We sell bicycles through family sports shops and have nothing between our small children's models and the adult range. We want a youth mountain bicycle for riders of about 135 to 155 cm, for the school run and forest tracks.

1. Volume is 10,000 a year. It sells in the middle of the market, so cost counts, but not ahead of safety.
2. It carries up to 90 kg, rider and rucksack together. Riders will sit down hard, stand on one pedal, brace on one side of the bar and brake in panic.
3. The saddle height adjusts by at least 150 mm. Parents set it, and take either wheel out, without tools.
4. Mass is no more than 12 kg with pedals.
5. It is no longer than 1.9 m and no wider than 720 mm, for our racks and doors.
6. The lowest gear moves it 2.4 m or less per pedal turn, the highest 5.5 m or more. A child must learn to change gear in minutes.
7. A 100 N squeeze on the front brake lever gives at least 400 N of braking at the road in the dry. Each brake bites within 20 degrees of lever travel.
8. It takes what our shops stock: 27.5 x 1.95 inch tyres on 584 mm bead seats, wheels for 100 mm front and 135 mm rear spacing, saddles with 7 mm rails 44 mm apart, 9/16 inch x 20 pedals, and a bottle cage on two M5 screws 64 mm apart.
9. It lives with rain, mud and the garden hose. Tyres need 5 mm of free room at frame and fork, and water must run out of the frame.
10. It must pass ISO 4210 for mountain bicycles. A front wheel left loose must not drop out.
11. The maker is a bicycle factory with its own welding and machine shops. It cannot swage or butt tubes, and has no coining press.

**Design reasoning**

**What the rider does to it**

1. 90 kg is 883 N. I design for 1,080 N on the saddle, 1,000 N on one pedal, 540 N on one grip and 250 N on a brake lever.
2. The hardest case for the fork is a front stop that is about to lift the rear wheel: about 980 N up and 600 N back at the tyre. That bends the steerer by about 260 Nm at the lower headset bearing: 135 MPa on its 1,926 mm³.
3. The chain pulls 1,000 x 165 / 64.8 = 2.55 kN, from crank length and chainring pitch radius.

**Wheels, fit and handling**

4. The 584 mm rims and 1.95 inch tyres give wheels 683 mm across. With a 1,027 mm wheelbase the bicycle is 1,710 mm long. A 72 degree head angle and 43 mm fork offset leave 66 mm of trail, which centres the steering.
5. A 27.2 mm post, 300 mm long, slides in a 347 mm seat tube. Its travel is 203 mm, and at the top about 94 mm stays in the tube. There a load on the widest part of the saddle acts 117 mm behind the collar: 1,080 x 117 / 966 mm³ = 131 MPa, or 164 MPa with the saddle slid back 30 mm, against about 240 MPa yield for 6061-T6.

**Keeping it under 12 kg without butted tubes**

6. Frame and fork are welded 6061, then solution treated and aged. Plain steel loses on mass: a 28 x 1 mm steel tube weighs 0.67 kg/m, the 28 x 1.8 mm aluminium top tube 0.40 kg/m.
7. The down tube is 38 x 2 mm and the seat tube 31.75 x 2.2 mm. The wall that the welds need runs the whole length. A gusset wraps the underside of the down tube at the head tube.
8. The fork is rigid and weighs about 0.85 kg. A coil-sprung fork of about 2.3 kg would bring the bicycle to almost 12 kg and add a part to service.
9. The legs should taper, and the shop can't swage. Each leg is therefore a turned blade, 19 mm at the tip and 32 mm at the top, with a 12 mm spigot welded into a bent 32 mm tube. This costs one more weld per leg.
10. The bar is 22.2 mm 7075 tube with a 3.2 mm wall. 540 N at its end, 299 mm from the stem, gives 202 MPa. 6061 would leave little margin.

**One gear control**

11. One 32-tooth chainring drives nine sprockets of 11 to 32 teeth: 2.15 m per turn at the lowest, 6.24 m at the highest. Two chainrings would add a derailleur and a second shifter for range that nobody asked for. A three-speed hub spans about 1.9 to 1, and the brief needs 2.3.
12. Alternate narrow and wide teeth hold the chain on the ring. Steep tooth flanks let the derailleur's spring alone keep the slack run seated.
13. The right bottom bracket bearing sees 2.6 kN from the pedal and 3.3 kN from the chain at right angles, 4.2 kN together. In top gear the freehub bearing sees 2,547 x 113 / 100 = 2.9 kN. Both places get double-row bearings. The rear axle is hardened and ground, with a radius at its shoulders.

**Brakes for small hands**

14. Rim brakes work at 290 mm radius. A 160 mm disc works at about 72 mm, so it needs about 4 times the pad force, as well as heavier hubs. The price of rim brakes is rim wear, shown by a groove in each track, and less grip in the wet.
15. The lever multiplies by 61 / 33 and the brake arm by 103.7 / 30. So 100 N gives 640 N at each pad. With a friction of 0.5, that is 640 N at the rim and 543 N at the road.
16. Pads stand 1.2 mm off the rim. The arms close in 2 degrees, which takes about 7 mm of wire and 12.5 degrees of lever. A reach screw brings the lever nearer the grip.

**No tools, no loose wheel, no trapped water**

17. Quick releases hold both wheels and the seat collar. A recess in each front dropout keeps a loosened wheel in the fork.
18. Down tube, seat tube and chain stays open into the bottom bracket shell, which has a 5 mm drain. Seat stays and fork blades drain beside their dropouts. The top tube slopes down to the seat tube, where the post covers its 3 mm vent. It therefore has its own 5 mm drain underneath, 10 mm ahead of the seat tube, which lets out all but a few drops.

**How each family is made**

- Main tubes: sawn and coped. Stays and crown tubes: bent soft, with radii of 70 to 80 mm, then coped; the stays are slotted too. The bar is bent from drawn tube.
- Head tube, shell, steerer, fork blades: turned. Bearing seats and threads are finished after welding.
- Dropouts and hanger: blanked from plate, with round corners.
- Gusset, bosses, cable stops, faceplate, saddle clamp pieces: sawn from extrusions, so each has one section.
- Cranks, stem, collar, post head, brake arms, levers: forged with about 3 degrees of draft, then machined.
- Rims: 6063 extrusion, rolled, welded, aged, drilled and anodised, with the brake tracks machined last.
- Sprockets and chainring: stamped, then hardened. Without a coining press, bevels and ramps are milled. The 11-tooth sprocket is turned.
- Hub shells, axles, crank spindle, bearing cups, headset rings, seat post: turned. The rear axle and the spindle are then hardened and ground.
- Spokes and brake springs: bent from wire. Brake studs: cold headed.
- Grips, sprocket spacers, spoke guard: moulded.

**Bought parts**

Tyres, tubes, chain, derailleur, shifter, freehub, pedals, saddle, brake shoes, bearings, quick releases, nipples and screws, all with standard faces.

**Order of assembly**

1. Weld frame and fork, heat treat, finish seats and threads, paint.
2. Build the wheels; fit spoke guard and sprockets.
3. Screw on the hanger, press in the headset, fit the fork, then stack ring, cover, spacers, stem and cap.
4. Fit bar, shifter, levers and grips.
5. Fit the wheels, then bottom bracket, cranks and pedals.
6. Fit derailleur, chain, brakes and cables; adjust.
7. Add the seat collar, then the post with its saddle.

**Check against the brief**

1. Volume: processes suit 10,000 a year. Cost: not costed; this must come before release.
2. Loads: the sums above stay under yield. Fatigue must still be worked out; all to be tested. The post's grip is the doubtful place. The cam draws about 4 kN, which at a friction of 0.1 holds 2π x 4,000 x 0.1 = 2.5 kN, less what it takes to close the slit tube. It needs a slip test at 1,080 N.
3. Saddle travel: met, 203 mm against 150. Tool-free saddle and wheels: met; a brake's guide pipe is unhooked by hand to let the tyre past the pads.
4. Mass: estimated at 10.5 kg with pedals, to be weighed. My own aim of 9.3 kg without pedals is missed by about 1 kg.
5. Size: met, 1,710 of 1,900 mm long and about 650 of 720 mm over the grips.
6. Gears: met, 2.15 and 6.24 m against 2.4 and 5.5, with one shifter. Ease of learning: to be tested.
7. Braking: 543 N by the sum above, before losses in cable and return springs; to be tested. Lever travel: met, 12.5 of 20 degrees.
8. Stock parts: met, with 584 mm rims, 100 and 135 mm hubs, 7 mm rails 44 mm apart, 9/16 inch x 20 pedals and M5 cage screws 64 mm apart.
9. Tyre room: met as drawn, about 6 mm at the tightest place, under the fork crown; tolerances may take 1 mm of it. Rust: open; the hub and headset bearings must be ordered sealed, and the blackened chainring and crown race plated. Draining: met for the main tubes, the stays and the fork. With only its covered vent, the top tube would hold what water got in. Its drain lies near a weld, so the frames that go to the ISO 4210 tests must have it.
10. ISO 4210: to be tested. Loose front wheel: held by the 1.2 mm recess if the opened cam frees less than that; to be tested with the rest.
11. Maker's limits: met, at the cost of spliced fork legs and milled sprockets. The press that swages the crank's collar over the chainring is still to be confirmed.

Still open: the 165 mm cranks are long for a rider of 135 cm, so a shorter forging must go on the same spindle. The top tube, about 640 mm high at the lowered saddle's nose, leaves that rider hardly any room to straddle it and must come down. The steering has no stop; the cables draw taut at about 90 degrees, so it needs one, or longer cables. The bearing supplier must confirm static ratings above 4.2 and 2.9 kN.

design.py (build123d, millimetres) builds the pieces and their assembly, and ends with product, the parts list, where each made piece names the folder of its shop programs. Its other words: bodies: what moves as one, the first standing still; joins: how the copies of a body hold; joints: a tree, each at 0 in the pose drawn; holds_by: the pair that keeps a setting, or hand, or load; stops: copies that meet at the end of a range; loops: pins that close a linkage; couples: gears, screws, belts and cables; rolls: how it runs on the floor; springs: their two ends; cables: drawn only; order: each copy with the way it comes from, and how far; show: about six seconds of the product at work; stands: false if it is held, hung or bolted down; comes_out: pulls right out; along: threaded on before the wire is fixed; bends: pressed aside as the other moves; seat: steadied by a rider; in_place: wound, tied or threaded where it sits; carries: the load of its use; yearly: how many are made in a year; spec: the ratings, loads, sizes and flows of such a product. Part 1 of 3:

FILE: design.py
"""Youth mountain bicycle: welded aluminium frame, rigid fork, 1 x 9 drive, two linear-pull brakes."""
from math import acos, asin, atan2, cos, degrees, hypot, pi, radians, sin, sqrt, tan

from build123d import *
from build123d.topology.shape_core import SkipClean


# ---------------------------------------------------------------- sizes
RIGHT, LEFT = SIDES = -1, 1  # the drive side is -y
DRAFT, STOCK = 3, 1  # forgings: draft, and stock on machined faces

# Wheels: ISO 5775 584-19 rims, 28 spokes crossed twice
WHEEL_R, BEAD_R, FLANGE_R, TRACK_R, RIM_R = 341.5, 292, 298, 290, 274
RIM_HALF, BEAD_HALF, BEAD_CORNER, RIM_BED, WELL_R = 12, 9.5, 1, 2, 289.5
TRACK_STOCK, WEAR_GROOVE = 0.3, (291.3, 1.2, 0.5)  # the groove's radius, width and depth
CASING, CASING_WALL, KNOB_HIGH, KNOBS = 21.6, 2, 2.5, 90
SPOKES, CROSSES, SPOKE_D, SPOKE_LONG, SPOKE_HEAD = 28, 2, 2, 265, (3.8, 1.2)
ELBOW, ELBOW_R, NIPPLE_R, NIPPLE_HOLE, VALVE_D, VALVE_TIP = 4.3, 2, 3, 4.5, 6, (5, 244, 252)
HUB_R, HUB_PCR, FLANGE_T, BARREL_R, HUB_BORE = 25, 21, 3, 16, 19
FRONT_FLANGES, REAR_FLANGES = (31, -31), (19, -31)  # along the axle, toward the drive side
FRONT_SPACING, REAR_SPACING, FRONT_CAP, REAR_CAP = 100, 135, 8, 12.5  # quick-release hubs
FRONT_END, REAR_END, AXLE_TIP, AXLE_BORE, SKEWER_D = 9, 10, 4, 5.5, 5
CAP_RING, CAP_GROOVE = (10, 1), (11.6, 3, 4.5)  # the O-ring that keeps an end cap on its axle, and its groove
HUB_BEARING, TIGHT, BEARING_EDGE = (10, 26, 8), 0.01, 0.3  # 6000; the interference of a bearing's seat, and the radius at its bore
FREEHUB_BEARING, BB_BEARING = (10, 26, 12), (17, 30, 10)  # 3000 and 3903: double rows take the chain's pull
FREEHUB_Z, FREEHUB_THREAD, FREEHUB_LONG = 23, (20, 1, 20), 34.95  # HG body for 8 and 9 speeds
VALVE_ANGLES = 95, 87

# Frame
REAR_X, FRONT_X, BB_DROP = -439, 588, 65
HEAD_ANGLE, SEAT_ANGLE, FORK_OFFSET = 72, 75.5, 43
HEAD_FROM, HEAD_LONG, HEAD_D, HEAD_END_D, HEAD_BORE, CUP_D = 393, 112, 39, 42, 33.93, 34  # EC34 headset
SEAT_LONG, SEAT_D, SEAT_SLIT = 347, 31.75, (3, 24)
SEAT_WALL, SEAT_BORE, SEAT_HONED = 2.2, 27.4, 120  # for a 27.2 post, honed behind the welds
TOP_D, TOP_WALL, TOP_AT = 28, 1.8, (301, 480)
DOWN_D, DOWN_WALL, DOWN_AT = 38, 2, 445  # the wall of a butted tube's ends runs all along
GUSSET_T, GUSSET_WRAP, GUSSET_LONG, GUSSET_MITRE = 2.5, 130, 100, 60
SHELL_D, SHELL_LONG, BSA = 42, 68, (34.8, 1.058, 12)  # BSA 1.37 x 24, left-handed on the drive side
PLATE, SLOT_PLAY, VENT_D, NUT_RECESS = 6, 0.4, 3, (20, 1.2)
CHAIN_STAY_SECTION = 18, 26, 1.5, 8  # wide, high, wall, corner
CHAIN_STAY_PATH = (73, 38), (43, 315), 16  # (y, along) at the dropout and the knee, y at the shell
SEAT_STAY_PATH = (74.5, 22), (40, 318), 5
STAY_D, STAY_WALL, STAY_BEND, STAY_RISE, STAY_AT, TAB = 17, 2.5, 80, 18, 298, 20
BRIDGE_D, BRIDGE_WALL, BRIDGE_AT = 13, 1.5, 352
HANGER_EYE, HANGER_SCREWS, HANGER_T, HANGER_LAP = (-10, -28), [(-14, 6), (-14, -5)], 8, (4, -15)
EYE_R, B_STOP = 8.5, (30, 4, 11.5)  # standard M10 x 1 hanger: the stop's angle from plumb, its offset and its reach
BOTTLE_AT, RIVET_NUT_D = (148, 212), 7  # bottle cage: M5, 64 apart
STOP_LONG, STOP_HIGH, FERRULE_D = 13, 6.5, 6
GUIDE_ANGLE, GUIDE_WRAP, GUIDE_R, GUIDE_Y = -70, 56, 24.5, 14  # the gear cable's guide under the shell

# Fork and steering
BLADE_LEAN, BLADE_D, BLADE_TIP_D, CROWN_WALL = 24.8, 32, 19, 2.5
BLADE_FROM, TAPER_TO, BLADE_TO, SPIGOT = 22, 205, 225, 12
CROWN_KNEE, CROWN_R, CROWN_ANGLE, ARCH_Z, ARCH_D = 356, 70, 76, 325, 50
BLADE_BORES = [(14, BLADE_FROM), (19, 120), (23, 170)]  # a leg is a turned blade welded to a bent tube and dressed, not one swaged tube
STEERER_D, CROWN_D, CROWN_FROM = 28.6, 38, 336  # 1 1/8 inch steerer
STEERER_BORE, BUTT, STAR_SEAT = 18, (24, 445), (24.6, 30)  # thick at the crown, drilled out above
CUP_R, CUP_HIGH, RACE_Z, RACE_R, COVER_HIGH = 22.5, 8, 9, 17.4, 4
RACE_BORE, RACE_BASE, RACE_TIGHT, RACE_SEAT = 30, 1.5, 0.05, 5  # 1 1/8 inch crown race
SPACER_HIGH, SPACERS, STEM_HIGH, STEM_LONG = 5, 3, 40, 50
PINCH_X, PINCH_Z, PINCH_SEAT, FACE_Y, FACE_Z, FACE_T, FACE_WIDE = -21, (-10, 10), 8, 14, 15.5, 12, 42
EAR_ROOT, EAR_GAP, EAR_GAPS = -19, 6, (-19.5, 0, 19.5)
BAR_D, BAR_WALL, BAR_WIDE, BAR_MIDDLE, BAR_SWEEP, BAR_ROLL, BAR_BEND = 22.2, 3.2, 640, 60, 9, 15, 300  # 7075 tube in place of a bulge at the clamp
GRIP_LONG, GRIP_R, GRIP_END, GRIP_BORE = 115, 15, 3, 21.4

# Seat: 27.2 post, 7 mm rails at 44
POST_D, POST_WALL, POST_LONG, POST_TOP = 27.2, 2.1, 300, 463
POST_SPIGOT, POST_SOCKET, POST_TIGHT = 40, 23.3, 0.05
RAIL_D, RAIL_Y, RAIL_AT, RAIL_TILT, TILT_RANGE = 7, 22, (-26, 31), 7.5, 6
RAIL_PLATE, UPPER_HIGH, LOWER_HIGH = (32, 56), 16, 9
LIP_WIDE, LIP_HIGH, LIP_PLAY = 3, 1.5, 0.5  # under the lower rail plate
ROCKER_R, ROCKER_Z, ROCKER_WIDE, CRADLE_R, CRADLE_PARTING, CRADLE_WASHER, POST_SEAT = 20, 3, 27, 33, 9, (16, 18), -34.5
SERRATIONS, SERRATION_DEEP = 120, 0.5  # in a full turn
COLLAR_HIGH, COLLAR_LIP, BINDER_X, BINDER_SEAT = 14, 3, 22.5, 10
SADDLE_ROWS = [(-248, 16, 794, 799), (-240, 42, 788, 804), (-215, 62, 774, 805), (-182, 66, 760, 803), (-150, 54, 762, 801),
               (-122, 38, 773, 801), (-95, 27, 783, 803), (-50, 21, 787, 806), (-10, 18, 787, 805), (10, 13, 787, 800), (19, 5, 789, 794)]  # x, half width, edge, top

# Drive: 1/2 x 11/128 inch chain, HG spline, 9/16 x 20 pedals
PITCH, ROLLER_R, CHAIN_INSIDE, CHAIN_PLATE = 12.7, 3.87, 2.2, 0.9
ROLLER_WRAP, TOOTH_HIGH, TOOTH_CORNER = 135, 3.25, 1.2  # ISO 606 gaps: a seat wraps its roller by this angle less 90 / teeth; the tips, above the links' centre line
TOOTH_TIP, BEVEL_LONG, RELIEF_DEEP, RAMP_WIDE = 0.8, 3, 0.5, 8  # bevels, ramps and narrow teeth are milled, not coined
RING_TEETH, RING_T, RING_ARMS, NARROW_RELIEF = 32, 3, (55, 125, 235, 305), (12, 10.4)
RING_LOBES, LOBE_R, SWAGE_BORE, SWAGE_BLANK, SWAGE_R = 10, 17.5, 23, (13.4, 2.6), 15.3
COGS, IN_GEAR, COG_T, COG_STEP, COG_FIRST = (11, 12, 14, 16, 18, 21, 24, 28, 32), 3, 1.8, 4.34, 62
SPLINE, SPLINES, LOCK_THREAD, LOCK_R, SPACER_R = (16.1, 17.25), 9, (30.5, 1.058, 6), 18.1, 19.5
COG_WEBS = {21: (23, 6), 24: (23, 10), 28: (23, 10), 32: (28, 14)}  # the radius at which a sprocket's windows begin, and the ribs between them
GUARD_R, GUARD_T = 79, 1.5
GUARD_Z, HOOK_WIDE, HOOK_BARB = (22.2, 17.4), 8, 0.5  # where it lies on the spokes, at its bore and its rim, and its hooks
CRANK_LONG, CRANK_ANGLE, CRANK_Y, CRANK_T, CRANK_R, CRANK_RECESS = 165, 74, 70, 14, (20.5, 15.5), (21, 10)
SQUARE, TAPER, SQUARE_CORNER, SQUARE_TIGHT, DRAW_UP, SPINDLE_HALF = 12.65, 2, 2.5, 0.08, 3, 63.5  # JIS square taper, drawn tight
RUN_OUT = 6  # the radius in which the spindle's flats end
BB_SEAT, BB_FLOAT, BB_FLANGE, BB_NOTCHES, BB_NOTCH = 36, 0.7, (44, 5), 16, (5, 23)  # for the 16-notch, 44 mm spanner
PEDAL_THREAD, PULLER_THREAD = (14.29, 1.27), (22, 1, 8.4)
PULLEY_TEETH, GUIDE_AT, CAGE_LONG, CAGE_ANGLE = 11, (5, -86), 100, 244.7
LINK_AT, LINK_WAY, LINK_SLANT, LINK_GAP = (-42, -74, -55), (34, -10, -22), (0, 4, -3), 12

# Brakes: 8 mm studs, 80 apart
STUD_Y, STUD_D, STUD_COLLAR, STUD_THREAD, BUSH_D, BUSH_LONG, STUD_PLAY = 40, 8, 8.5, 9, 10, 16, 0.12
FRONT_ARM_X, REAR_ARM_X, BOSS_LONG = 44, 39, 22
ARM_LONG, ARM_HALF, ARM_TOP_X, PAD_Z, PAD_SEAT, PAD_SLOT, PAD_GAP, PAD_WASHER = 100, 4, 2, 30, 8, (6.4, 12), 1.2, 4
WIRE_GROOVE = ARM_LONG + 3.7, 1.5, 1  # where, wide, deep
WIRE, COILS, COIL_R, COIL_PITCH, HOOK_R, SPRING_TAIL, SPRING_LEG, SPRING_PRELOAD = 2.2, 2, 8, 2.35, 3.4, 7, 13, 22
SPRING_WINDOW, CENTRING_LONG, REACH_AT, REACH_LONG = 7.5, 12, (43, -0.2), 20
LEVER_IN, LEVER_DOWN, LEVER_PIVOT, LEVER_EYE, LEVER_SCREW = 126, 20, (27, 9), (60, 3), -18
BRACKET_HALF, BLADE_HALF, BARREL_Y, LEVER_SLOT, LEVER_PLAY, WIRE_ANGLE = 8, 3, -18, ((48, 34), 40), 0.8, -100


# ---------------------------------------------------------------- places
def polar(r, angle):
    return Vector(r * cos(radians(angle)), r * sin(radians(angle)))


def spot(place, *xyz):
    return (place * Pos(*xyz)).position


def way(place, *xyz):
    return spot(place, *xyz) - place.position


def aim(origin, z, x=None):
    return Plane(origin, x_dir=x, z_dir=z).location


def span(a, b):
    """A place at a whose Z points to b in the frame's middle plane, and the distance."""
    return Pos(a) * Rot(0, degrees(atan2(b.X - a.X, b.Z - a.Z)), 0), (b - a).length


def out(side, y=0):
    """Z points out to that side, y from the middle plane."""
    return Rot(-90 * side, 0, 0) * Pos(0, 0, y)


def pitch_r(teeth):
    return PITCH / 2 / sin(pi / teeth)


REAR, FRONT, BB = Vector(REAR_X, 0, WHEEL_R), Vector(FRONT_X, 0, WHEEL_R), Vector(0, 0, WHEEL_R - BB_DROP)
SHELL, CASSETTE = Pos(BB) * out(RIGHT), Pos(REAR) * out(RIGHT)
SEAT = Pos(BB) * Rot(0, SEAT_ANGLE - 90, 0)
STEER = Pos(FRONT) * Rot(0, HEAD_ANGLE - 90, 0) * Pos(-FORK_OFFSET, 0, 0)
BLADES = Pos(FRONT) * Rot(0, -BLADE_LEAN, 0)
TOP, TOP_LONG = span(spot(SEAT, 0, 0, TOP_AT[0]), spot(STEER, 0, 0, TOP_AT[1]))
DOWN, DOWN_LONG = span(BB, spot(STEER, 0, 0, DOWN_AT))
CHAIN_STAYS, CHAIN_STAY_LONG = span(REAR, BB)
SEAT_STAYS, SEAT_STAY_LONG = span(REAR + (0, 0, STAY_RISE), spot(SEAT, 0, 0, STAY_AT))
BRIDGE = SEAT_STAYS * Pos(0, 0, BRIDGE_AT) * out(LEFT)
BLADE_Y, DROPOUT_Y = (FRONT_SPACING + PLATE) / 2, (REAR_SPACING + PLATE) / 2
FRONT_FACE, REAR_FACE = FRONT_SPACING / 2 + PLATE - NUT_RECESS[1], REAR_SPACING / 2 + PLATE
HANGER_FACE = REAR_FACE + HANGER_LAP[0]
ARCH = BLADES * Pos(0, 0, ARCH_Z) * Rot(0, 90, 0)
HEAD_ENDS = STEER * Pos(0, 0, HEAD_FROM) * Rot(180, 0, 0), STEER * Pos(0, 0, HEAD_FROM + HEAD_LONG)
STACK_FROM = HEAD_FROM + HEAD_LONG + RACE_Z + COVER_HIGH
STEM_TOP = STACK_FROM + SPACERS * SPACER_HIGH + STEM_HIGH
STEM = STEER * Pos(0, 0, STEM_TOP - STEM_HIGH / 2)
BAR = Pos(spot(STEM, STEM_LONG, 0, 0)) * Rot(0, BAR_ROLL, 0)
POST = SEAT * Pos(0, 0, POST_TOP)
CLAMP = Pos(RAIL_AT[0], 0, RAIL_AT[1]) * Rot(0, RAIL_TILT, 0)  # on the post
COLLAR = SEAT * Pos(0, 0, SEAT_LONG + COLLAR_LIP - COLLAR_HIGH / 2)
CHAIN_LINE = COG_FIRST - IN_GEAR * COG_STEP
CRANK_IN = CHAIN_LINE - RING_T / 2
CRANKS = {RIGHT: SHELL * Rot(0, 0, -CRANK_ANGLE), LEFT: SHELL * Rot(0, 0, -CRANK_ANGLE) * Rot(0, 180, 0)}
PEDALS = {s: Pos(spot(CRANKS[s], CRANK_LONG, 0, CRANK_Y + CRANK_T / 2)) * Rot(0, SEAT_ANGLE * (s == LEFT), 0) * out(s) for s in SIDES}
WHEELS = [Pos(axle) * out(RIGHT) * Rot(0, 0, valve) for axle, valve in zip((FRONT, REAR), VALVE_ANGLES)]
FRONT_HALF, REAR_HALF = FRONT_SPACING / 2 - FRONT_CAP, REAR_SPACING / 2 - REAR_CAP
FRONT_SHOULDERS, REAR_SHOULDERS = [FRONT_HALF - HUB_BEARING[2]] * 2, [REAR_HALF - FREEHUB_BEARING[2], REAR_HALF - HUB_BEARING[2]]  # drive side first
STACK_IN = COG_FIRST - (len(COGS) - 1) * COG_STEP - COG_T / 2
FREEHUB_END = STACK_IN + FREEHUB_LONG
PULLEYS = Vector(GUIDE_AT), Vector(GUIDE_AT) + polar(CAGE_LONG, CAGE_ANGLE)
LINK_LONG, LINK_AXIS = Vector(LINK_WAY).length, Vector(LINK_WAY).cross(Vector(LINK_SLANT)).normalized()
LINKAGE = CASSETTE.inverse() * aim(REAR + LINK_AT, LINK_AXIS, LINK_WAY)  # on the cassette's axis


def stay_path(path, long, side=LEFT):
    return [Vector(0, side * y, z) for y, z in (*path[:2], (path[2], long))]


def on_stay(stays, path, long, side, z):
    """A place on a stay's centre line, z along the stays."""
    start, knee, end = stay_path(path, long, side)
    a, b = (start, knee) if z < knee.Z else (knee, end)
    return stays * aim(a + (b - a) * ((z - a.Z) / (b.Z - a.Z)), b - a, (1, 0, 0))


def seat_stay_at(side, z):
    return on_stay(SEAT_STAYS, SEAT_STAY_PATH, SEAT_STAY_LONG, side, z)


def brake_place(legs, axle, reach):
    """Midway between a brake's arms at their pivots (X along the studs), and the angle at which the pads lie on the rim."""
    hub = spot(legs.inverse(), axle)
    turn = asin((reach - hub.X) / TRACK_R)
    return legs * Pos(reach, 0, hub.Z + TRACK_R * cos(turn) - PAD_Z), degrees(turn)


BRAKES, PAD_TURNS = zip(brake_place(BLADES, FRONT, FRONT_ARM_X), brake_place(SEAT_STAYS * Rot(0, 0, 180), REAR, REAR_ARM_X))
ARM_KEYS = [(b, s) for b in (0, 1) for s in SIDES]  # front and rear, each from the guide pipe's side
ARMS = [BRAKES[b] * aim((0, s * STUD_Y, 0), (s, 0, 0), (0, s, 0)) for b, s in ARM_KEYS]  # X outward, Y up the arm
STUDS = [BRAKES[b] * aim((-BUSH_LONG / 2, s * STUD_Y, 0), (1, 0, 0), (0, s, 0)) for b, s in ARM_KEYS]
REAR_BOSS = SEAT_STAYS.inverse() * seat_stay_at(LEFT, spot(SEAT_STAYS.inverse(), BRAKES[1].position).Z)
STAY_SPLAY = degrees(asin(-way(REAR_BOSS, 0, 0, 1).Y))
BOSSES = {  # the tube's radius, its centre as seen from the stud's seat, and how far the boss is turned
    "fork": (BLADE_D / 2, BLADE_Y - STUD_Y, BUSH_LONG / 2 + STUD_COLLAR - FRONT_ARM_X, 0),
    "stay": (STAY_D / 2, (REAR_BOSS.position.Y - STUD_Y) * cos(radians(STAY_SPLAY)), BUSH_LONG / 2 + STUD_COLLAR - REAR_ARM_X, STAY_SPLAY)}
BAR_PATH = [Vector(-(abs(y) - BAR_MIDDLE) * tan(radians(BAR_SWEEP)), y, 0) for y in (-BAR_WIDE / 2, -BAR_MIDDLE, BAR_MIDDLE, BAR_WIDE / 2)]
BAR_ENDS = {s: BAR * Pos(BAR_PATH[0 if s == RIGHT else -1]) * Rot(0, 0, s * BAR_SWEEP) for s in SIDES}
LEVERS = [BAR_ENDS[s] * Pos(0, -s * LEVER_IN, 0) * Rot(0, LEVER_DOWN, 0) * Rot(90 - 90 * s, 0, 0) for s in (LEFT, RIGHT)]  # front, rear
SHIFTER = BAR_ENDS[RIGHT] * Pos(0, LEVER_IN + 16, 0) * Rot(0, 7, 0)
STOPS = [TOP * Pos(TOP_D / 2, 0, 80), TOP * Pos(TOP_D / 2, 0, 436) * Rot(180, 0, 0), DOWN * Pos(DOWN_D / 2, 0, 500) * Rot(180, 0, 0),
         on_stay(CHAIN_STAYS, CHAIN_STAY_PATH, CHAIN_STAY_LONG, RIGHT, 150) * Pos(CHAIN_STAY_SECTION[1] / 2, 0, 0)]
GUIDE = SHELL * Rot(0, 0, GUIDE_ANGLE)
COPES = {  # a tube's place, and the axis and diameter of each tube that it is cut to
    "top tube": (TOP, [(SEAT, SEAT_D), (STEER, HEAD_D)]),
    "down tube": (DOWN, [(SHELL, SHELL_D), (STEER, HEAD_D)]),
    "gusset": (DOWN, [(STEER, HEAD_D)]),
    "seat tube": (SEAT, [(SHELL, SHELL_D), (DOWN, DOWN_D)]),
    "chain stay": (CHAIN_STAYS, [(SHELL, SHELL_D)]),
    "seat stay": (SEAT_STAYS, [(SEAT, SEAT_D)]),
    "bridge": (BRIDGE, [(seat_stay_at(s, BRIDGE_AT), STAY_D) for s in SIDES]),
    "crown tube": (BLADES, [(STEER, CROWN_D)]),
    "steerer": (STEER, [(ARCH, ARCH_D)])}
BRIDGE_HALF = spot(SEAT_STAYS.inverse(), seat_stay_at(LEFT, BRIDGE_AT).position).Y - 2


def lacing(flanges):
    """For each spoke of a wheel: its place (Z along the elbow, X along the leg) and its nipple's."""
    for k in range(SPOKES):
        leads, angle = (1 if k % 4 < 2 else -1), (k + 0.5) * 360 / SPOKES
        eye = polar(HUB_PCR, angle + leads * CROSSES * 720 / SPOKES) + (0, 0, flanges[k % 2])
        seat = polar(RIM_R + RIM_BED + sqrt(NIPPLE_R ** 2 - NIPPLE_HOLE ** 2 / 4) + 0.15, angle)
        through = Vector(0, 0, leads * (-1) ** k)
        leg = (seat - eye).normalized()
        for _ in range(3):
            elbow = (through - leg * leg.dot(through)).normalized()
            head = eye - elbow * ((FLANGE_T + SPOKE_HEAD[0] * abs(leg.Z)) / 2 / elbow.dot(through))
            leg = (seat - head - elbow * ELBOW).normalized()
        yield aim(head, leg.cross(elbow).cross(leg), leg), aim(seat, leg)


def lay_chain():
    """The rollers' centres round chainring, sprocket and pulleys, and the angle of a tooth gap on each of these."""
    wheels = [(spot(CASSETTE.inverse(), BB), RING_TEETH, 1), (Vector(), COGS[IN_GEAR], 1), (PULLEYS[0], PULLEY_TEETH, -1), (PULLEYS[1], PULLEY_TEETH, 1)]
    runs, rollers, gaps = [], [], []
    for (a, m, s), (b, n, t) in zip(wheels, wheels[1:] + wheels[:1]):
        d, rise = b - a, t * pitch_r(n) - s * pitch_r(m)
        runs.append((degrees(atan2(d.Y, d.X) - asin(rise / d.length)), sqrt(d.length ** 2 - rise ** 2)))
    ahead = (90 - CRANK_ANGLE - runs[-1][0]) * RING_TEETH / 360 % 1
    for (centre, teeth, turn), (arrive, _), (leave, long) in zip(wheels, runs[-1:] + runs, runs):
        wrap, step = turn * (leave - arrive) % 360 * teeth / 360, 360 / teeth
        gaps.append(arrive + turn * (ahead * step - 90))
        while ahead < wrap + long / PITCH:
            angle = arrive + turn * (min(ahead, wrap) * step - 90)
            rollers.append(centre + polar(pitch_r(teeth), angle) + polar(max(ahead - wrap, 0) * PITCH, leave))
            ahead += 1
        ahead -= wrap + long / PITCH
    return rollers, gaps


LACING = [(wheel * spoke, wheel * nipple) for wheel, flanges in zip(WHEELS, (FRONT_FLANGES, REAR_FLANGES)) for spoke, nipple in lacing(flanges)]
ROLLERS, GAPS = lay_chain()
COG_STACK = CASSETTE * Rot(0, 0, GAPS[1])

# ---------------------------------------------------------------- features
def outline(corners):
    """A face through corners (x, y) or (x, y, radius)."""
    points, ends, edges = [Vector(c[:2]) for c in corners], [], []
    for c, before, p, after in zip(corners, points[-1:] + points, points, points[1:] + points[:1]):
        u, v, r = (before - p).normalized(), (after - p).normalized(), sum(c[2:])
        half = radians(u.get_angle(v)) / 2
        ends += [p + u * (r / tan(half)), p + v * (r / tan(half))]
        edges += [Edge.make_three_point_arc(ends[-2], p + (u + v).normalized() * (r / sin(half) - r), ends[-1])] if r else []
    face = Face(Wire(edges + [Edge.make_line(a, b) for a, b in zip(ends[1::2], ends[2::2] + ends[:1]) if (b - a).length > 1e-6]))
    return face if face.normal_at().Z > 0 else -face

def corner(r, angle, *radius):
    return (*tuple(polar(r, angle))[:2], *radius)


def both_ways(half):
    """Corners, and their mirror image about the first axis."""
    return [*half, *[(x, -y, *r) for x, y, *r in reversed(half)]]


def turned(corners):
    """A profile (r, z) revolved about Z."""
    with BuildPart() as p:
        with BuildSketch(Plane.XZ):
            add(outline(corners))
        revolve(axis=Axis.Z)
    return p.part


def plate(corners, thick, holes=(), z=0):
    with BuildPart() as p:
        with BuildSketch(Plane.XY.offset(z)):
            add(outline(corners))
            for cut in holes:
                add(outline(cut), mode=Mode.SUBTRACT)
        extrude(amount=thick)
    return p.part


def forged(corners, half, edge):
    """An outline on the parting plane, drafted to both sides, with round edges."""
    with BuildPart() as p:
        extrude(outline(corners), half)
        draft(p.faces().sort_by(Axis.Z)[1:-1], Plane.XY, DRAFT)
        fillet(p.edges().group_by(Axis.Z)[-1], edge)
        mirror(about=Plane.XY)
    return p.part


def rod(d, start, end, at=Location()):
    return Solid.make_cylinder(d / 2, end - start, Plane.XY.offset(start)).moved(at)


def block(x, y, z):
    return Solid.make_box(x[1] - x[0], y[1] - y[0], z[1] - z[0], Plane((x[0], y[0], z[0])))


def groove(a, b, wide, deep):
    """What a cutter clears between two points of its floor."""
    with BuildPart() as p:
        with BuildSketch(Plane((a + b) / 2, x_dir=b - a, z_dir=(0, 0, 1))):
            SlotCenterToCenter((b - a).length, wide)
        extrude(amount=deep)
    return p.part


def bent(points, radius, d=0, wall=0, box=None):
    """Rod or tube along straights and bends."""
    with BuildPart() as p:
        with BuildLine() as path:
            FilletPolyline(*points, radius=radius)
        with BuildSketch(Plane(points[0], x_dir=box and (1, 0, 0), z_dir=Vector(points[1]) - points[0])):
            RectangleRounded(box[1], box[0], box[2]) if box else Circle(d / 2)
            if wall:
                offset(amount=-wall, mode=Mode.SUBTRACT)
        sweep(path=path.wire())
    return p.part


def cut(*tools):
    add(list(tools), mode=Mode.SUBTRACT)


def copes(name):
    place, others = COPES[name]
    return [(place.inverse() * axis, round(2 * d) / 2) for axis, d in others]  # hole saws come in half millimetres


def cope(name):
    cut(*[rod(d, -700, 700, axis) for axis, d in copes(name)])


def hole(at, along, d, depth, **how):
    return dict(at=tuple(Vector(at)), along=tuple(Vector(along)), d=d, depth=depth, **how)


def tapped(at, along, d, pitch, depth):
    return hole(at, along, round(d - pitch, 1), depth + 1.7 * pitch, tap=d, pitch=pitch, tap_depth=depth)


def drill(holes):
    def bit(h):
        r, deep = h.get("ream", h["d"]) / 2, h["depth"]
        thread = [(h["tap"] / 2, 0), (h["tap"] / 2, h["tap_depth"]), (r, h["tap_depth"])] if "tap" in h else [(r, 0)]
        mouth = [(h["countersink"] / 2, 0), (r, h["countersink"] / 2 - r)] if "countersink" in h else thread
        return aim(h["at"], h["along"]) * turned([(0, 0), *mouth, (r, deep), (0, deep + (0 if h.get("flat") else 0.6 * r))])

    cut(*map(bit, holes))


def extruded(section, long, holes):
    with BuildPart() as p:
        extrude(section, long / 2, both=True)
        drill(holes)
    return p.part


def hex_socket(across, start, end):
    return plate([corner(across / sqrt(3), 60 * k) for k in range(6)], end - start, z=start)


X, Y, Z = Vector(1, 0, 0), Vector(0, 1, 0), Vector(0, 0, 1)

# ---------------------------------------------------------------- frame
BOTTLE_HOLES = [hole((-DOWN_D / 2, 0, z), X, RIVET_NUT_D, 5) for z in BOTTLE_AT]
DROPOUT_HOLES = [tapped((*at, PLATE), -Z, 4, 0.7, PLATE + 1.5) for at in HANGER_SCREWS]
HANGER_HOLES = [tapped((*HANGER_EYE, 0), -Z, 10, 1, HANGER_T + 2), *[hole((*at, 0), -Z, 4.5, PLATE) for at in HANGER_SCREWS]]
GUIDE_HOLE = [tapped(polar(SHELL_D / 2, GUIDE_ANGLE), polar(-1, GUIDE_ANGLE), 5, 0.8, 6.5)]
SHELL_VENTS = [hole(polar(SHELL_D / 2, a) + (0, 0, z), polar(-1, a), d, 7) for a, z, d in (  # down tube, seat tube, chain stays and the drain
    (15, 0, 8), (130, 0, 8), (191, -18, 6), (191, 18, 6), (-90, -14, 5))]
BSA_TAPS = [hole((0, 0, s * SHELL_LONG / 2), -s * Z, 33.5, BSA[2] + 3, tap=BSA[0], pitch=BSA[1], tap_depth=BSA[2], hand=hand) for s, hand in ((1, "left"), (-1, "right"))]
TOP_VENT, BRIDGE_VENT = hole((SEAT_D / 2, 0, TOP_AT[0] + 3), -X, VENT_D, 4), hole((BRIDGE_D / 2, 0, 0), -X, VENT_D, 3)
TOP_DRAIN = hole((TOP_D / 2, 0, 24), -X, 5, 4)  # underneath at the low end, clear of the weld: the seat post covers the vent
STOP_HOLES = [hole((STOP_HIGH, 0, -STOP_LONG / 2), Z, FERRULE_D, 8), hole((STOP_HIGH, 0, STOP_LONG / 2), -Z, 2.2, 7)]


def tab(stays, path, half):
    """The two corners at the end of a dropout's tab."""
    return [(*tuple(spot(CASSETTE.inverse() * stays, x, 0, path[0][1] + TAB))[:2], 2) for x in (half, -half)]


def axle_slot(d, depth, flare):
    r, top = (d + SLOT_PLAY) / 2, d / 2 + 0.05
    return [(-r - flare, -depth, 2), (-r, -depth / 2, 4), (-r, top, r - 0.05), (r, top, r - 0.05), (r, -depth / 2, 4), (r + flare, -depth, 2)]


REAR_DROPOUT = [(-21, -14, 4), *axle_slot(REAR_END, 14, 1), *tab(CHAIN_STAYS, CHAIN_STAY_PATH, 14.5), (14, 13, 4),
                *tab(SEAT_STAYS, SEAT_STAY_PATH, 10), (-21, 17, 12)]
B_FACE = Pos(HANGER_EYE) * Rot(0, 0, -90 - B_STOP[0]) * Pos(0, -B_STOP[1], 0)  # X runs along the face that the derailleur's gap screw bears on
HANGER = [(HANGER_EYE[0] - EYE_R, HANGER_EYE[1] - 1, 4), *[(*tuple(spot(B_FACE, x, y, 0))[:2], r) for x, y, r in ((7.2, 0, 0.5), (B_STOP[2] + 0.5, 0, 0.8), (B_STOP[2], 6, 3))],
          *[(HANGER_EYE[0] + EYE_R, HANGER_EYE[1] + y, 7) for y in (-6.5, 4)], *axle_slot(REAR_END, 28, 0)[1:4],
          ((REAR_END + SLOT_PLAY) / 2, -10, 2), (13, -10, 2), (13, 13, 10), (-21, 13, 7)]
FRONT_DROPOUT = [(-14, -13, 4), *axle_slot(FRONT_END, 13, 1), (14, -13, 4), (14, 10, 20), (11.5, BLADE_FROM + TAB, 2),
                 (-11.5, BLADE_FROM + TAB, 2), (-14, 10, 20)]


def make_head_tube(stock=0):
    r, end, bore = HEAD_D / 2, HEAD_END_D / 2, HEAD_BORE / 2 - stock
    return turned([(bore, 0), (end, 0), (end, 6), (r, 11), (r, HEAD_LONG - 11), (end, HEAD_LONG - 6), (end, HEAD_LONG), (bore, HEAD_LONG)])


def make_shell():
    d, pitch, deep = BSA
    with BuildPart() as p:
        Cylinder(SHELL_D / 2, SHELL_LONG)
        Hole(round(d - pitch, 1) / 2)
        cut(rod(d, SHELL_LONG / 2 - deep, SHELL_LONG), rod(d, -SHELL_LONG, deep - SHELL_LONG / 2))
        drill(GUIDE_HOLE + SHELL_VENTS)
    return p.part


def coped_tube(name, d, wall, start, end):
    with BuildPart() as p:
        with BuildSketch(Plane.XY.offset(start)):
            Circle(d / 2)
            Circle(d / 2 - wall, mode=Mode.SUBTRACT)
        extrude(amount=end - start)
        cope(name)
    return p.part


TUBES = {"top tube": (TOP_D, TOP_WALL, 5, TOP_LONG - 8), "down tube": (DOWN_D, DOWN_WALL, 6, DOWN_LONG - 3),
         "seat tube": (SEAT_D, SEAT_WALL, 10, SEAT_LONG), "bridge": (BRIDGE_D, BRIDGE_WALL, -BRIDGE_HALF, BRIDGE_HALF)}


def make_top_tube():
    with BuildPart() as p:
        add(coped_tube("top tube", *TUBES["top tube"]))
        drill([TOP_DRAIN])
    return p.part


def make_bridge():
    with BuildPart() as p:
        add(coped_tube("bridge", *TUBES["bridge"]))
        drill([BRIDGE_VENT])
    return p.part


def make_down_tube():
    with BuildPart() as p:
        add(coped_tube("down tube", *TUBES["down tube"]))
        drill(BOTTLE_HOLES)
    return p.part


def gusset_section():
    with BuildSketch() as s:
        Circle(DOWN_D / 2 + GUSSET_T)
        Circle(DOWN_D / 2, mode=Mode.SUBTRACT)
        add(outline([(0, 0), *[corner(2 * DOWN_D, side * GUSSET_WRAP / 2) for side in SIDES]]), mode=Mode.INTERSECT)
    return s.face()


GUSSET_ENDS = DOWN_LONG - GUSSET_LONG + (DOWN_D / 2 + GUSSET_T) * tan(radians(GUSSET_MITRE)), DOWN_LONG - 11  # where its two cuts cross the tube's axis


def gusset_blank():
    with BuildPart() as p:
        with BuildSketch(Plane.XY.offset(GUSSET_ENDS[1])):
            add(gusset_section())
        extrude(amount=-GUSSET_LONG - 5)
        split(bisect_by=Plane(Pos(0, 0, GUSSET_ENDS[0]) * Rot(0, GUSSET_MITRE, 0)))
    return p.part


def make_gusset():
    """It wraps the down tube's underside at the head tube, and runs out in a tongue."""
    with BuildPart() as p:
        add(gusset_blank())
        cope("gusset")
    return p.part


def make_seat_tube():
    wide, long = SEAT_SLIT
    with BuildPart() as p:
        add(coped_tube("seat tube", *TUBES["seat tube"]))
        cut(rod(SEAT_BORE, SEAT_LONG - SEAT_HONED, SEAT_LONG))
        with BuildSketch(Plane.YZ), Locations((0, SEAT_LONG)):
            SlotOverall(2 * long, wide, rotation=90)
        extrude(amount=SEAT_D, mode=Mode.SUBTRACT)
        drill([TOP_VENT])
    return p.part


def dropout_slot(y, end):
    """Beside the dropout the tube's end stays open: blades and seat stays drain there, the chain stays through the shell."""
    return block((-30, 30), (y - (PLATE + SLOT_PLAY) / 2, y + (PLATE + SLOT_PLAY) / 2), (0, end + TAB))


def make_chain_stay():
    wide, high, wall, r = CHAIN_STAY_SECTION
    with BuildPart() as p:
        add(bent(stay_path(CHAIN_STAY_PATH, CHAIN_STAY_LONG), STAY_BEND, wall=wall, box=(wide, high, r)))
        cope("chain stay")
        cut(dropout_slot(DROPOUT_Y, CHAIN_STAY_PATH[0][1]))
    return p.part


def make_seat_stay(side):
    with BuildPart() as p:
        add(bent(stay_path(SEAT_STAY_PATH, SEAT_STAY_LONG, side), STAY_BEND, STAY_D, STAY_WALL))
        cope("seat stay")
        cut(dropout_slot(side * DROPOUT_Y, SEAT_STAY_PATH[0][1]))
    return p.part


def make_rear_dropout():
    with BuildPart() as p:
        add(plate(REAR_DROPOUT, PLATE))
        drill(DROPOUT_HOLES)
    return p.part


def make_hanger():
    """Thin where it laps the dropout, so that the derailleur's face lies 10 from the hub's end."""
    thick, edge = HANGER_LAP
    with BuildPart() as p:
        add(plate(HANGER, HANGER_T, z=-HANGER_T))
        cut(block((-30, 30), (edge, 30), (-HANGER_T, -thick)))
        drill(HANGER_HOLES)
    return p.part


STOP_SECTION = both_ways([(0, 2.5), (3.5, 4.5, 4), (STOP_HIGH + 4.5, 4.5, 4)])


def make_cable_stop():
    return extruded(outline(STOP_SECTION), STOP_LONG, STOP_HOLES)


def boss_section(kind):
    r, x, y, _ = BOSSES[kind]
    with BuildSketch() as s:
        add(outline([(-7.5, 0, 1), (-7.5, -9, 4), (x - 0.7 * r, y + 0.3 * r), (x + 0.6 * r, y + 0.5 * r), (12.5, 0, 1)]))
        with Locations((x, y)):
            Circle(r, mode=Mode.SUBTRACT)
    return s.face()


def boss_holes(kind):
    x, z = corner(hypot(COIL_R, SPRING_TAIL), degrees(atan2(SPRING_TAIL, COIL_R)) + BOSSES[kind][3])
    return [tapped((0, 0, 0), -Y, 8, 1.25, STUD_THREAD + 2), *[hole((x, 0, s * z), -Y, WIRE + 0.4, 7) for s in SIDES]]


def make_boss(kind):
    return extruded(boss_section(kind), BOSS_LONG, boss_holes(kind))


# ---------------------------------------------------------------- fork and steering
def crown_path(side):
    knee, (z, y, _) = Vector(0, side * BLADE_Y, CROWN_KNEE), polar(BLADE_Y + 4, CROWN_ANGLE)
    return [Vector(0, side * BLADE_Y, BLADE_TO), knee, knee + (0, -side * y, z)]


def make_crown_tube(side):
    with BuildPart() as p:
        add(bent(crown_path(side), CROWN_R, BLADE_D, CROWN_WALL))
        cope("crown tube")
    return p.part


def blade_blank():
    r, spigot, top = BLADE_D / 2, BLADE_D / 2 - CROWN_WALL - 0.05, BLADE_TO + SPIGOT
    with BuildPart() as p:
        add(turned([(0, BLADE_FROM), (BLADE_TIP_D / 2, BLADE_FROM), (r, TAPER_TO), (r, BLADE_TO), (spigot, BLADE_TO), (spigot, top), (0, top)]))
        cut(*[rod(d, z, top) for d, z in BLADE_BORES])
    return p.part


def make_blade():
    with BuildPart() as p:
        add(blade_blank())
        cut(dropout_slot(0, BLADE_FROM))
    return p.part


def make_front_dropout():
    """The rim of the recess keeps a loosened wheel in the fork."""
    d, deep = NUT_RECESS
    with BuildPart() as p:
        add(plate(FRONT_DROPOUT, PLATE))
        cut(rod(d, PLATE - deep, PLATE))
    return p.part


RACE_FROM = HEAD_FROM - RACE_Z - RACE_BASE


def steerer_blank(stock=0):
    r, bore, top = STEERER_D / 2 - 0.02, STEERER_BORE / 2, STEM_TOP - 3
    (seat, deep), (butt, end), race = STAR_SEAT, BUTT, (RACE_BORE + RACE_TIGHT) / 2 + stock
    return turned([(bore, CROWN_FROM), (CROWN_D / 2, CROWN_FROM), (CROWN_D / 2, RACE_FROM + stock), (race, RACE_FROM + stock),
                   (race, RACE_FROM + RACE_SEAT - 2 * stock), (r, RACE_FROM + RACE_SEAT + 1.5),
                   (r, top - 0.5), (r - 0.5, top), (seat / 2, top), (seat / 2, top - deep), (butt / 2, top - deep - 1),
                   (butt / 2, end), (bore, end - (butt / 2 - bore) * tan(radians(20)))])


def make_steerer():
    with BuildPart() as p:
        add(steerer_blank())
        cope("steerer")
    return p.part


def make_crown_race():
    """Its flange covers the lower cup against the tyre's spray."""
    r, base = RACE_BORE / 2, RACE_Z + RACE_BASE
    return turned([(r, RACE_Z - 2), (RACE_R - 2, RACE_Z - 2), (RACE_R, RACE_Z), (CUP_R - 0.5, RACE_Z), (CUP_R - 0.5, base), (r + 0.5, base), (r, base - 0.5)])


def make_headset_cup():
    skirt = CUP_D / 2
    return turned([(15.3, -10), (skirt - 0.4, -10), (skirt, -9), (skirt, 0), (CUP_R - 1, 0), (CUP_R, 1), (CUP_R, CUP_HIGH),
                   (20.6, CUP_HIGH), (20.6, 4.1), (18, 1.5), (15.3, 1.5)])


def compression_ring_blank():
    r = STEERER_D / 2
    return turned([(r, RACE_Z - 2.5), (RACE_R - 2.5, RACE_Z - 2.5), (RACE_R - 0.6, RACE_Z - 0.6), (RACE_R - 0.6, RACE_Z), (r, RACE_Z)])


def make_compression_ring():
    with BuildPart() as p:
        add(compression_ring_blank())
        cut(block((0, 20), (-1, 1), (0, 20)))
    return p.part


def make_headset_cover():
    r = STEERER_D / 2 + 0.05
    return turned([(r, 0), (CUP_R, 0), (CUP_R, 1.2), (18, COVER_HIGH), (r, COVER_HIGH)])


def make_headset_spacer():
    r = STEERER_D / 2 + 0.05
    return turned([(r, 0), (17.5, 0), (17.5, SPACER_HIGH - 0.3), (17.2, SPACER_HIGH), (r, SPACER_HIGH)])


def make_top_cap():
    """It bears on the stem only: its spigot ends short of the steerer."""
    return turned([(3.3, -2.4), (12, -2.4), (12, 0), (17, 0), (17, 1), (7, 2.5), (3.3, 2.5)])


FACE_SCREWS = [(y, z) for y in (-FACE_Y, FACE_Y) for z in (-FACE_Z, FACE_Z)]
STEM_SEATS = [hole((PINCH_X, -17, z), Y, 9.5, 17 - PINCH_SEAT, flat=True) for z in PINCH_Z]
STEM_HOLES = [*[h for z in PINCH_Z for h in (hole((PINCH_X, -PINCH_SEAT, z), Y, 5.5, PINCH_SEAT - 0.5), tapped((PINCH_X, 1, z), Y, 5, 0.8, 15))],
              *[tapped((STEM_LONG - 1, *at), -X, 5, 0.8, 13.5) for at in FACE_SCREWS], hole((STEM_LONG, 0, 0), -X, 18, 28)]
FACEPLATE_HOLES = [hole((FACE_T, z, y), -X, 5.5, FACE_T + 2) for y, z in FACE_SCREWS]


def stem_forging():
    half = [(-28.5, 13, 5), (-15, 13, 6), (-8, 20, 12), (9, 20, 14), (20, 15, 10), (31, 22, 8), (STEM_LONG + 1.5, 22, 5)]
    return forged(both_ways(half), STEM_HIGH / 2 + STOCK, 2.5)


def make_stem():
    with BuildPart() as p:
        add(stem_forging())
        add(block((-40, STEM_LONG - 1), (-30, 30), (-STEM_HIGH / 2, STEM_HIGH / 2)), mode=Mode.INTERSECT)
        Hole(STEERER_D / 2)
        cut(block((-40, 0), (-1, 1), (-30, 30)), rod(BAR_D, -30, 30, Pos(STEM_LONG, 0, 0) * out(LEFT)))
        cut(*[block((-40, EAR_ROOT), (-30, 30), (z - EAR_GAP / 2, z + EAR_GAP / 2)) for z in EAR_GAPS])
        drill(STEM_SEATS + STEM_HOLES)
    return p.part


def faceplate_section():
    with BuildSketch() as s:
        add(outline(both_ways([(1, FACE_Z + 5, 1), (FACE_T, FACE_Z + 5, 1), (FACE_T, 10.5, 1), (17, 6, 8)])))
        Circle(BAR_D / 2, mode=Mode.SUBTRACT)
    return s.face()


def make_faceplate():
    return extruded(faceplate_section(), FACE_WIDE, FACEPLATE_HOLES)


def make_handlebar():
    return bent(BAR_PATH, BAR_BEND, BAR_D, BAR_WALL)


def make_grip():
    r, ribs = GRIP_BORE / 2, range(16 - GRIP_LONG, -10, 8)
    rings = [c for z in ribs for c in ((GRIP_R, z - 1.5), (GRIP_R - 0.8, z), (GRIP_R, z + 1.5))]
    return turned([(0, 0), (r, 0), (r, -GRIP_LONG), (GRIP_R + 1, -GRIP_LONG, 1), (GRIP_R + 1, 7 - GRIP_LONG, 2), (GRIP_R, 10 - GRIP_LONG),
                   *rings, (GRIP_R, GRIP_END, 3), (0, GRIP_END)])


# ---------------------------------------------------------------- seat
COLLAR_SEATS = [hole((BINDER_X, 16 * s, 0), -s * Y, 12, 16 - BINDER_SEAT, flat=True) for s in SIDES]
COLLAR_HOLES = [hole((BINDER_X, -BINDER_SEAT, 0), Y, 6.2, 24)]
CLAMP_HOLE, CLAMP_TAP = [hole((0, 0, 0), -Y, 8.5, 35)], [tapped((0, UPPER_HIGH, 0), -Y, 8, 1.25, UPPER_HIGH + 2)]
ROCKER_AXIS = CLAMP * Pos(0, 0, ROCKER_Z) * out(LEFT)
TILT_SLOT = [ROCKER_AXIS.position.X - CRADLE_R * sin(radians(RAIL_TILT + s * TILT_RANGE)) for s in SIDES], 8.8  # its centres and width
POST_SPIGOT_D = POST_SOCKET + POST_TIGHT
SERRATED = [corner(ROCKER_R + (-1) ** k * SERRATION_DEEP / 2, 180 * k / SERRATIONS) for k in range(2 * SERRATIONS)]

def collar_forging():
    return forged(both_ways([(-20.5, 20.5, 20), (10, 20.5, 16), (18, 11.5, 4), (30, 11.5, 4)]), COLLAR_HIGH / 2, 1.5)


def make_seat_collar():
    with BuildPart() as p:
        add(collar_forging())
        Hole(SEAT_BORE / 2)  # its lip sits on the tube's end, and closes on the post together with the slit tube
        cut(rod(SEAT_D, -COLLAR_HIGH, COLLAR_HIGH / 2 - COLLAR_LIP), block((0, 40), (-1.5, 1.5), (-20, 20)))
        drill(COLLAR_SEATS + COLLAR_HOLES)
    return p.part


def make_seat_post():
    r, bore, socket = POST_D / 2, POST_D / 2 - POST_WALL, POST_SOCKET / 2
    return turned([(socket, 0), (r, 0), (r, -POST_LONG), (bore, -POST_LONG), (bore, -POST_SPIGOT - 2), (socket, -POST_SPIGOT - 1)])

def post_head_forging():
    r, z, slope = POST_D / 2 + 1, CRADLE_PARTING, tan(radians(DRAFT - 1))
    with BuildPart() as p:
        add(Pos(0, 0, z) * forged(both_ways([(-42, ROCKER_WIDE / 2 + 0.5, 3), (-8, ROCKER_WIDE / 2 + 0.5, 6)]), z, 2))
        add(rod(2 * CRADLE_R, -20, 20, ROCKER_AXIS).fuse(block((-17.5, 5), (-20, 20), (2, 20))), mode=Mode.INTERSECT)
        add(turned([(0, -POST_SPIGOT), (r - (POST_SPIGOT + z) * slope, -POST_SPIGOT, 2), (r, z), (r - 5 * slope, z + 5, 3), (0, z + 6)]))
    return p.part


def make_post_head():
    """A cradle whose two faces are round about one axis, the upper one serrated like the rocker; the screw swings in its slot as the saddle is tilted."""
    (front, back), wide = TILT_SLOT
    with BuildPart() as p:
        add(post_head_forging())
        cut(Pos(0, 0, -POST_SPIGOT) * make_ring(POST_SPIGOT_D, POST_D + 2, POST_SPIGOT), ROCKER_AXIS * plate(SERRATED, 40, z=-20))
        with BuildSketch(), Locations(((front + back) / 2, 0)):
            SlotCenterToCenter(front - back, wide)
        extrude(amount=20, mode=Mode.SUBTRACT)
    return p.part


def cradle_washer_section():
    half = CRADLE_WASHER[0] / 2
    with BuildSketch() as s:
        add(outline([(-half, POST_SEAT, 1), (half, POST_SEAT, 1), (half, 0), (-half, 0)]))
        with Locations((0, ROCKER_Z)):
            Circle(CRADLE_R, mode=Mode.SUBTRACT)
    return s.face()


def make_cradle_washer():
    return extruded(cradle_washer_section(), CRADLE_WASHER[1], CLAMP_HOLE)


def rocker_section():
    with BuildSketch() as s:
        with Locations((0, ROCKER_Z)):
            add(outline(SERRATED))
        with Locations((0, -LOWER_HIGH)):
            Rectangle(RAIL_PLATE[0] - 2, ROCKER_R, align=(Align.CENTER, Align.MAX), mode=Mode.INTERSECT)
    return s.face()


def make_rocker():
    return extruded(rocker_section(), ROCKER_WIDE, CLAMP_HOLE)


def rail_plate_section(side):
    """The upper plate (1) or the lower one (-1), each with two grooves for the rails.
    The lower one's lips straddle the rocker, so that the saddle can't swing about the screw."""
    half, lip, edge = RAIL_PLATE[1] / 2, (ROCKER_WIDE + LIP_PLAY) / 2, LOWER_HIGH + LIP_HIGH
    back = [(ROCKER_WIDE / 2 + 1, UPPER_HIGH, 6)] if side > 0 else [(lip + LIP_WIDE, edge, 6), (lip, edge, 0), (lip, LOWER_HIGH, 0)]
    corners = [(half, 1, 0.5), (half, 7, 2), *back]
    with BuildSketch() as s:
        add(outline([(x, side * y, r) for x, y, r in corners] + [(-x, side * y, r) for x, y, r in corners[::-1]]))
        with GridLocations(2 * RAIL_Y, 0, 2, 1):
            Circle(RAIL_D / 2, mode=Mode.SUBTRACT)
    return s.face()


def make_rail_plate(side):
    return extruded(rail_plate_section(side), RAIL_PLATE[0], CLAMP_TAP if side > 0 else CLAMP_HOLE)


# ---------------------------------------------------------------- wheels
RIM_SIDE = RIM_HALF + TRACK_STOCK
RIM_SECTION = both_ways([(RIM_R, 5, 3), (283, RIM_SIDE, 6),
                         *[(WEAR_GROOVE[0] + x * WEAR_GROOVE[1], y) for x, y in ((-0.7, RIM_SIDE), (-0.3, RIM_HALF - WEAR_GROOVE[2]), (0.3, RIM_HALF - WEAR_GROOVE[2]), (0.7, RIM_SIDE))],
                         (FLANGE_R, RIM_SIDE, 0.8), (FLANGE_R, BEAD_HALF - 0.7), (FLANGE_R - 1.5, BEAD_HALF - 0.7),
                         (FLANGE_R - 2, BEAD_HALF + 0.8), (BEAD_R, BEAD_HALF + 0.8, BEAD_CORNER), (BEAD_R, 7), (WELL_R, 5)])
RIM_HOLLOW = both_ways([(RIM_R + RIM_BED, 4.4, 1), (283.6, 10.6, 4), (BEAD_R - 1.3, 10.4, 0.5), (BEAD_R - 1.3, 7.6), (WELL_R - 1.3, 5.6)])
RIM_HOLES = [hole((FLANGE_R, 0, 0), -X, VALVE_D + 0.5, 28), *[
    h for k, (_, nipple) in enumerate(lacing(FRONT_FLANGES)) for u in [nipple.position.normalized()] for lean in [(u + way(nipple, Z)).normalized()]
    for h in (hole(u * FLANGE_R - Z * (-1) ** k, -u, 9, 13), hole(nipple.position - lean * 6, lean, NIPPLE_HOLE, 6))]]  # each leans toward its spoke
SPOKE_PATH = [Vector(0, 0, -SPOKE_HEAD[1]), Vector(0, 0, ELBOW), Vector(SPOKE_LONG, 0, ELBOW)]


def make_rim():  # its ends are butt welded and dressed, and drawn without the seam
    with BuildPart() as p:
        with BuildSketch(Plane.XZ):
            add(outline(RIM_SECTION))
            add(outline(RIM_HOLLOW), mode=Mode.SUBTRACT)
        revolve(axis=Axis.Z)
        add(rod(2 * WHEEL_R, -RIM_HALF, RIM_HALF), mode=Mode.INTERSECT)  # the brake tracks, cut bright through the anodising
        drill(RIM_HOLES)
    return p.part


def make_spoke():
    with BuildPart() as p:
        add(bent(SPOKE_PATH, ELBOW_R, SPOKE_D))
        add(rod(SPOKE_HEAD[0], -SPOKE_HEAD[1], 0))
    return p.part


def hub_holes(flanges):
    return [hole(polar(HUB_PCR, (k + 0.5) * 360 / SPOKES) + (0, 0, z + s * FLANGE_T / 2), -s * Z, 2.6, FLANGE_T + 1.5, countersink=3.4)
            for k in range(SPOKES) for z, s in [(flanges[k % 2], (-1) ** k)]]


def hub_blank(flanges, top, bottom, freehub=False):
    def side(z, end, s):
        a, b = z + s * FLANGE_T / 2, z - s * FLANGE_T / 2
        return [(BARREL_R, end), (BARREL_R, a), (HUB_R - 3, a), (HUB_R, a - s * 0.7), (HUB_R, b), (BARREL_R - 3, b)][::s]

    _, d, wide = HUB_BEARING
    with BuildPart() as p:
        add(turned([(HUB_BORE / 2, top), *side(flanges[0], top, 1), *side(flanges[1], bottom, -1), (HUB_BORE / 2, bottom)]))
        cut(rod(d - TIGHT, bottom, bottom + wide), rod(FREEHUB_THREAD[0], top - FREEHUB_THREAD[2] - 2, top) if freehub else rod(d - TIGHT, top - wide, top))
    return p.part


HUBS = {"front": (FRONT_FLANGES, FRONT_HALF, -FRONT_HALF), "rear": (REAR_FLANGES, FREEHUB_Z, -REAR_HALF, True)}


def make_hub(kind):
    with BuildPart() as p:
        add(hub_blank(*HUBS[kind]))
        drill(hub_holes(HUBS[kind][0]))
    return p.part


def shaft(half, other=None):
    """A turned piece from corners (z, r) of one end, and of the other if it differs."""
    return turned([(r, z, *radius) for z, r, *radius in half] + [(r, -z, *radius) for z, r, *radius in reversed(other or half)])


def make_axle(spacing, shoulders, end_d, root=0, stock=0):
    r, end, tip = HUB_BEARING[0] / 2 + stock, end_d / 2 + stock, spacing / 2 + AXLE_TIP
    step = [(spacing / 2 - 1, r), (spacing / 2 - 0.5, end)] if end < r else []
    return shaft(*[[(z + stock, 6.5), (z + stock, r, root), *step, (tip - 0.4, end), (tip, end - 0.4), (tip, AXLE_BORE / 2)] for z in shoulders])


def make_end_cap(long):
    r, (d, start, end) = HUB_BEARING[0] / 2 + 0.03, CAP_GROOVE
    return turned([(r, 0), (7.3, 0), (7.3, 1), (9.5, 3), (9.5, long - 0.4), (9.1, long), (r, long), (r, end), (d / 2, end), (d / 2, start), (r, start)])


# ---------------------------------------------------------------- drive
def teeth_outline(teeth):
    """Steep flanks keep the chain from riding over the teeth, with only the derailleur's spring on its slack run."""
    seat, flank = ROLLER_R + 0.08, radians(180 - ROLLER_WRAP + 90 / teeth) / 2
    root, top, lean = pitch_r(teeth) - seat / sin(flank), pitch_r(teeth) * cos(pi / teeth) + TOOTH_HIGH, flank - pi / teeth
    half = root * sin(flank) / cos(lean) - top * tan(lean)
    tooth = [(root, 0, seat), *[(hypot(top, half), 180 / teeth + s * degrees(atan2(half, top)), TOOTH_CORNER) for s in SIDES]]
    return [corner(r, 360 * k / teeth + angle, radius) for k in range(teeth) for r, angle, radius in tooth]


def tooth_section(teeth, thick):
    """Corners (r, z) of the bevels that lead a slanting chain in."""
    r, bevel = pitch_r(teeth), (thick - TOOTH_TIP) / 2
    return [(r, 0), (r + BEVEL_LONG, bevel), (r + BEVEL_LONG, thick - bevel), (r, thick)]


def toothed(teeth, thick, holes):
    with BuildPart() as p:
        add(plate(teeth_outline(teeth), thick, holes))
        add(turned([(0, 0), *tooth_section(teeth, thick), (0, thick)]), mode=Mode.INTERSECT)
    return p.part


def spline_outline(play):
    """One rib is narrow, so that the sprockets go on in step with each other."""
    low, high = SPLINE[0] + play, SPLINE[1] + play
    return [corner(r, 360 * k / SPLINES + a) for k in range(SPLINES) for half in [(10 if k else 7) + 3 * play] for r, a in
            ((low, -half), (high, -half), (high, 0), (high, half), (low, half), (low, 180 / SPLINES))]
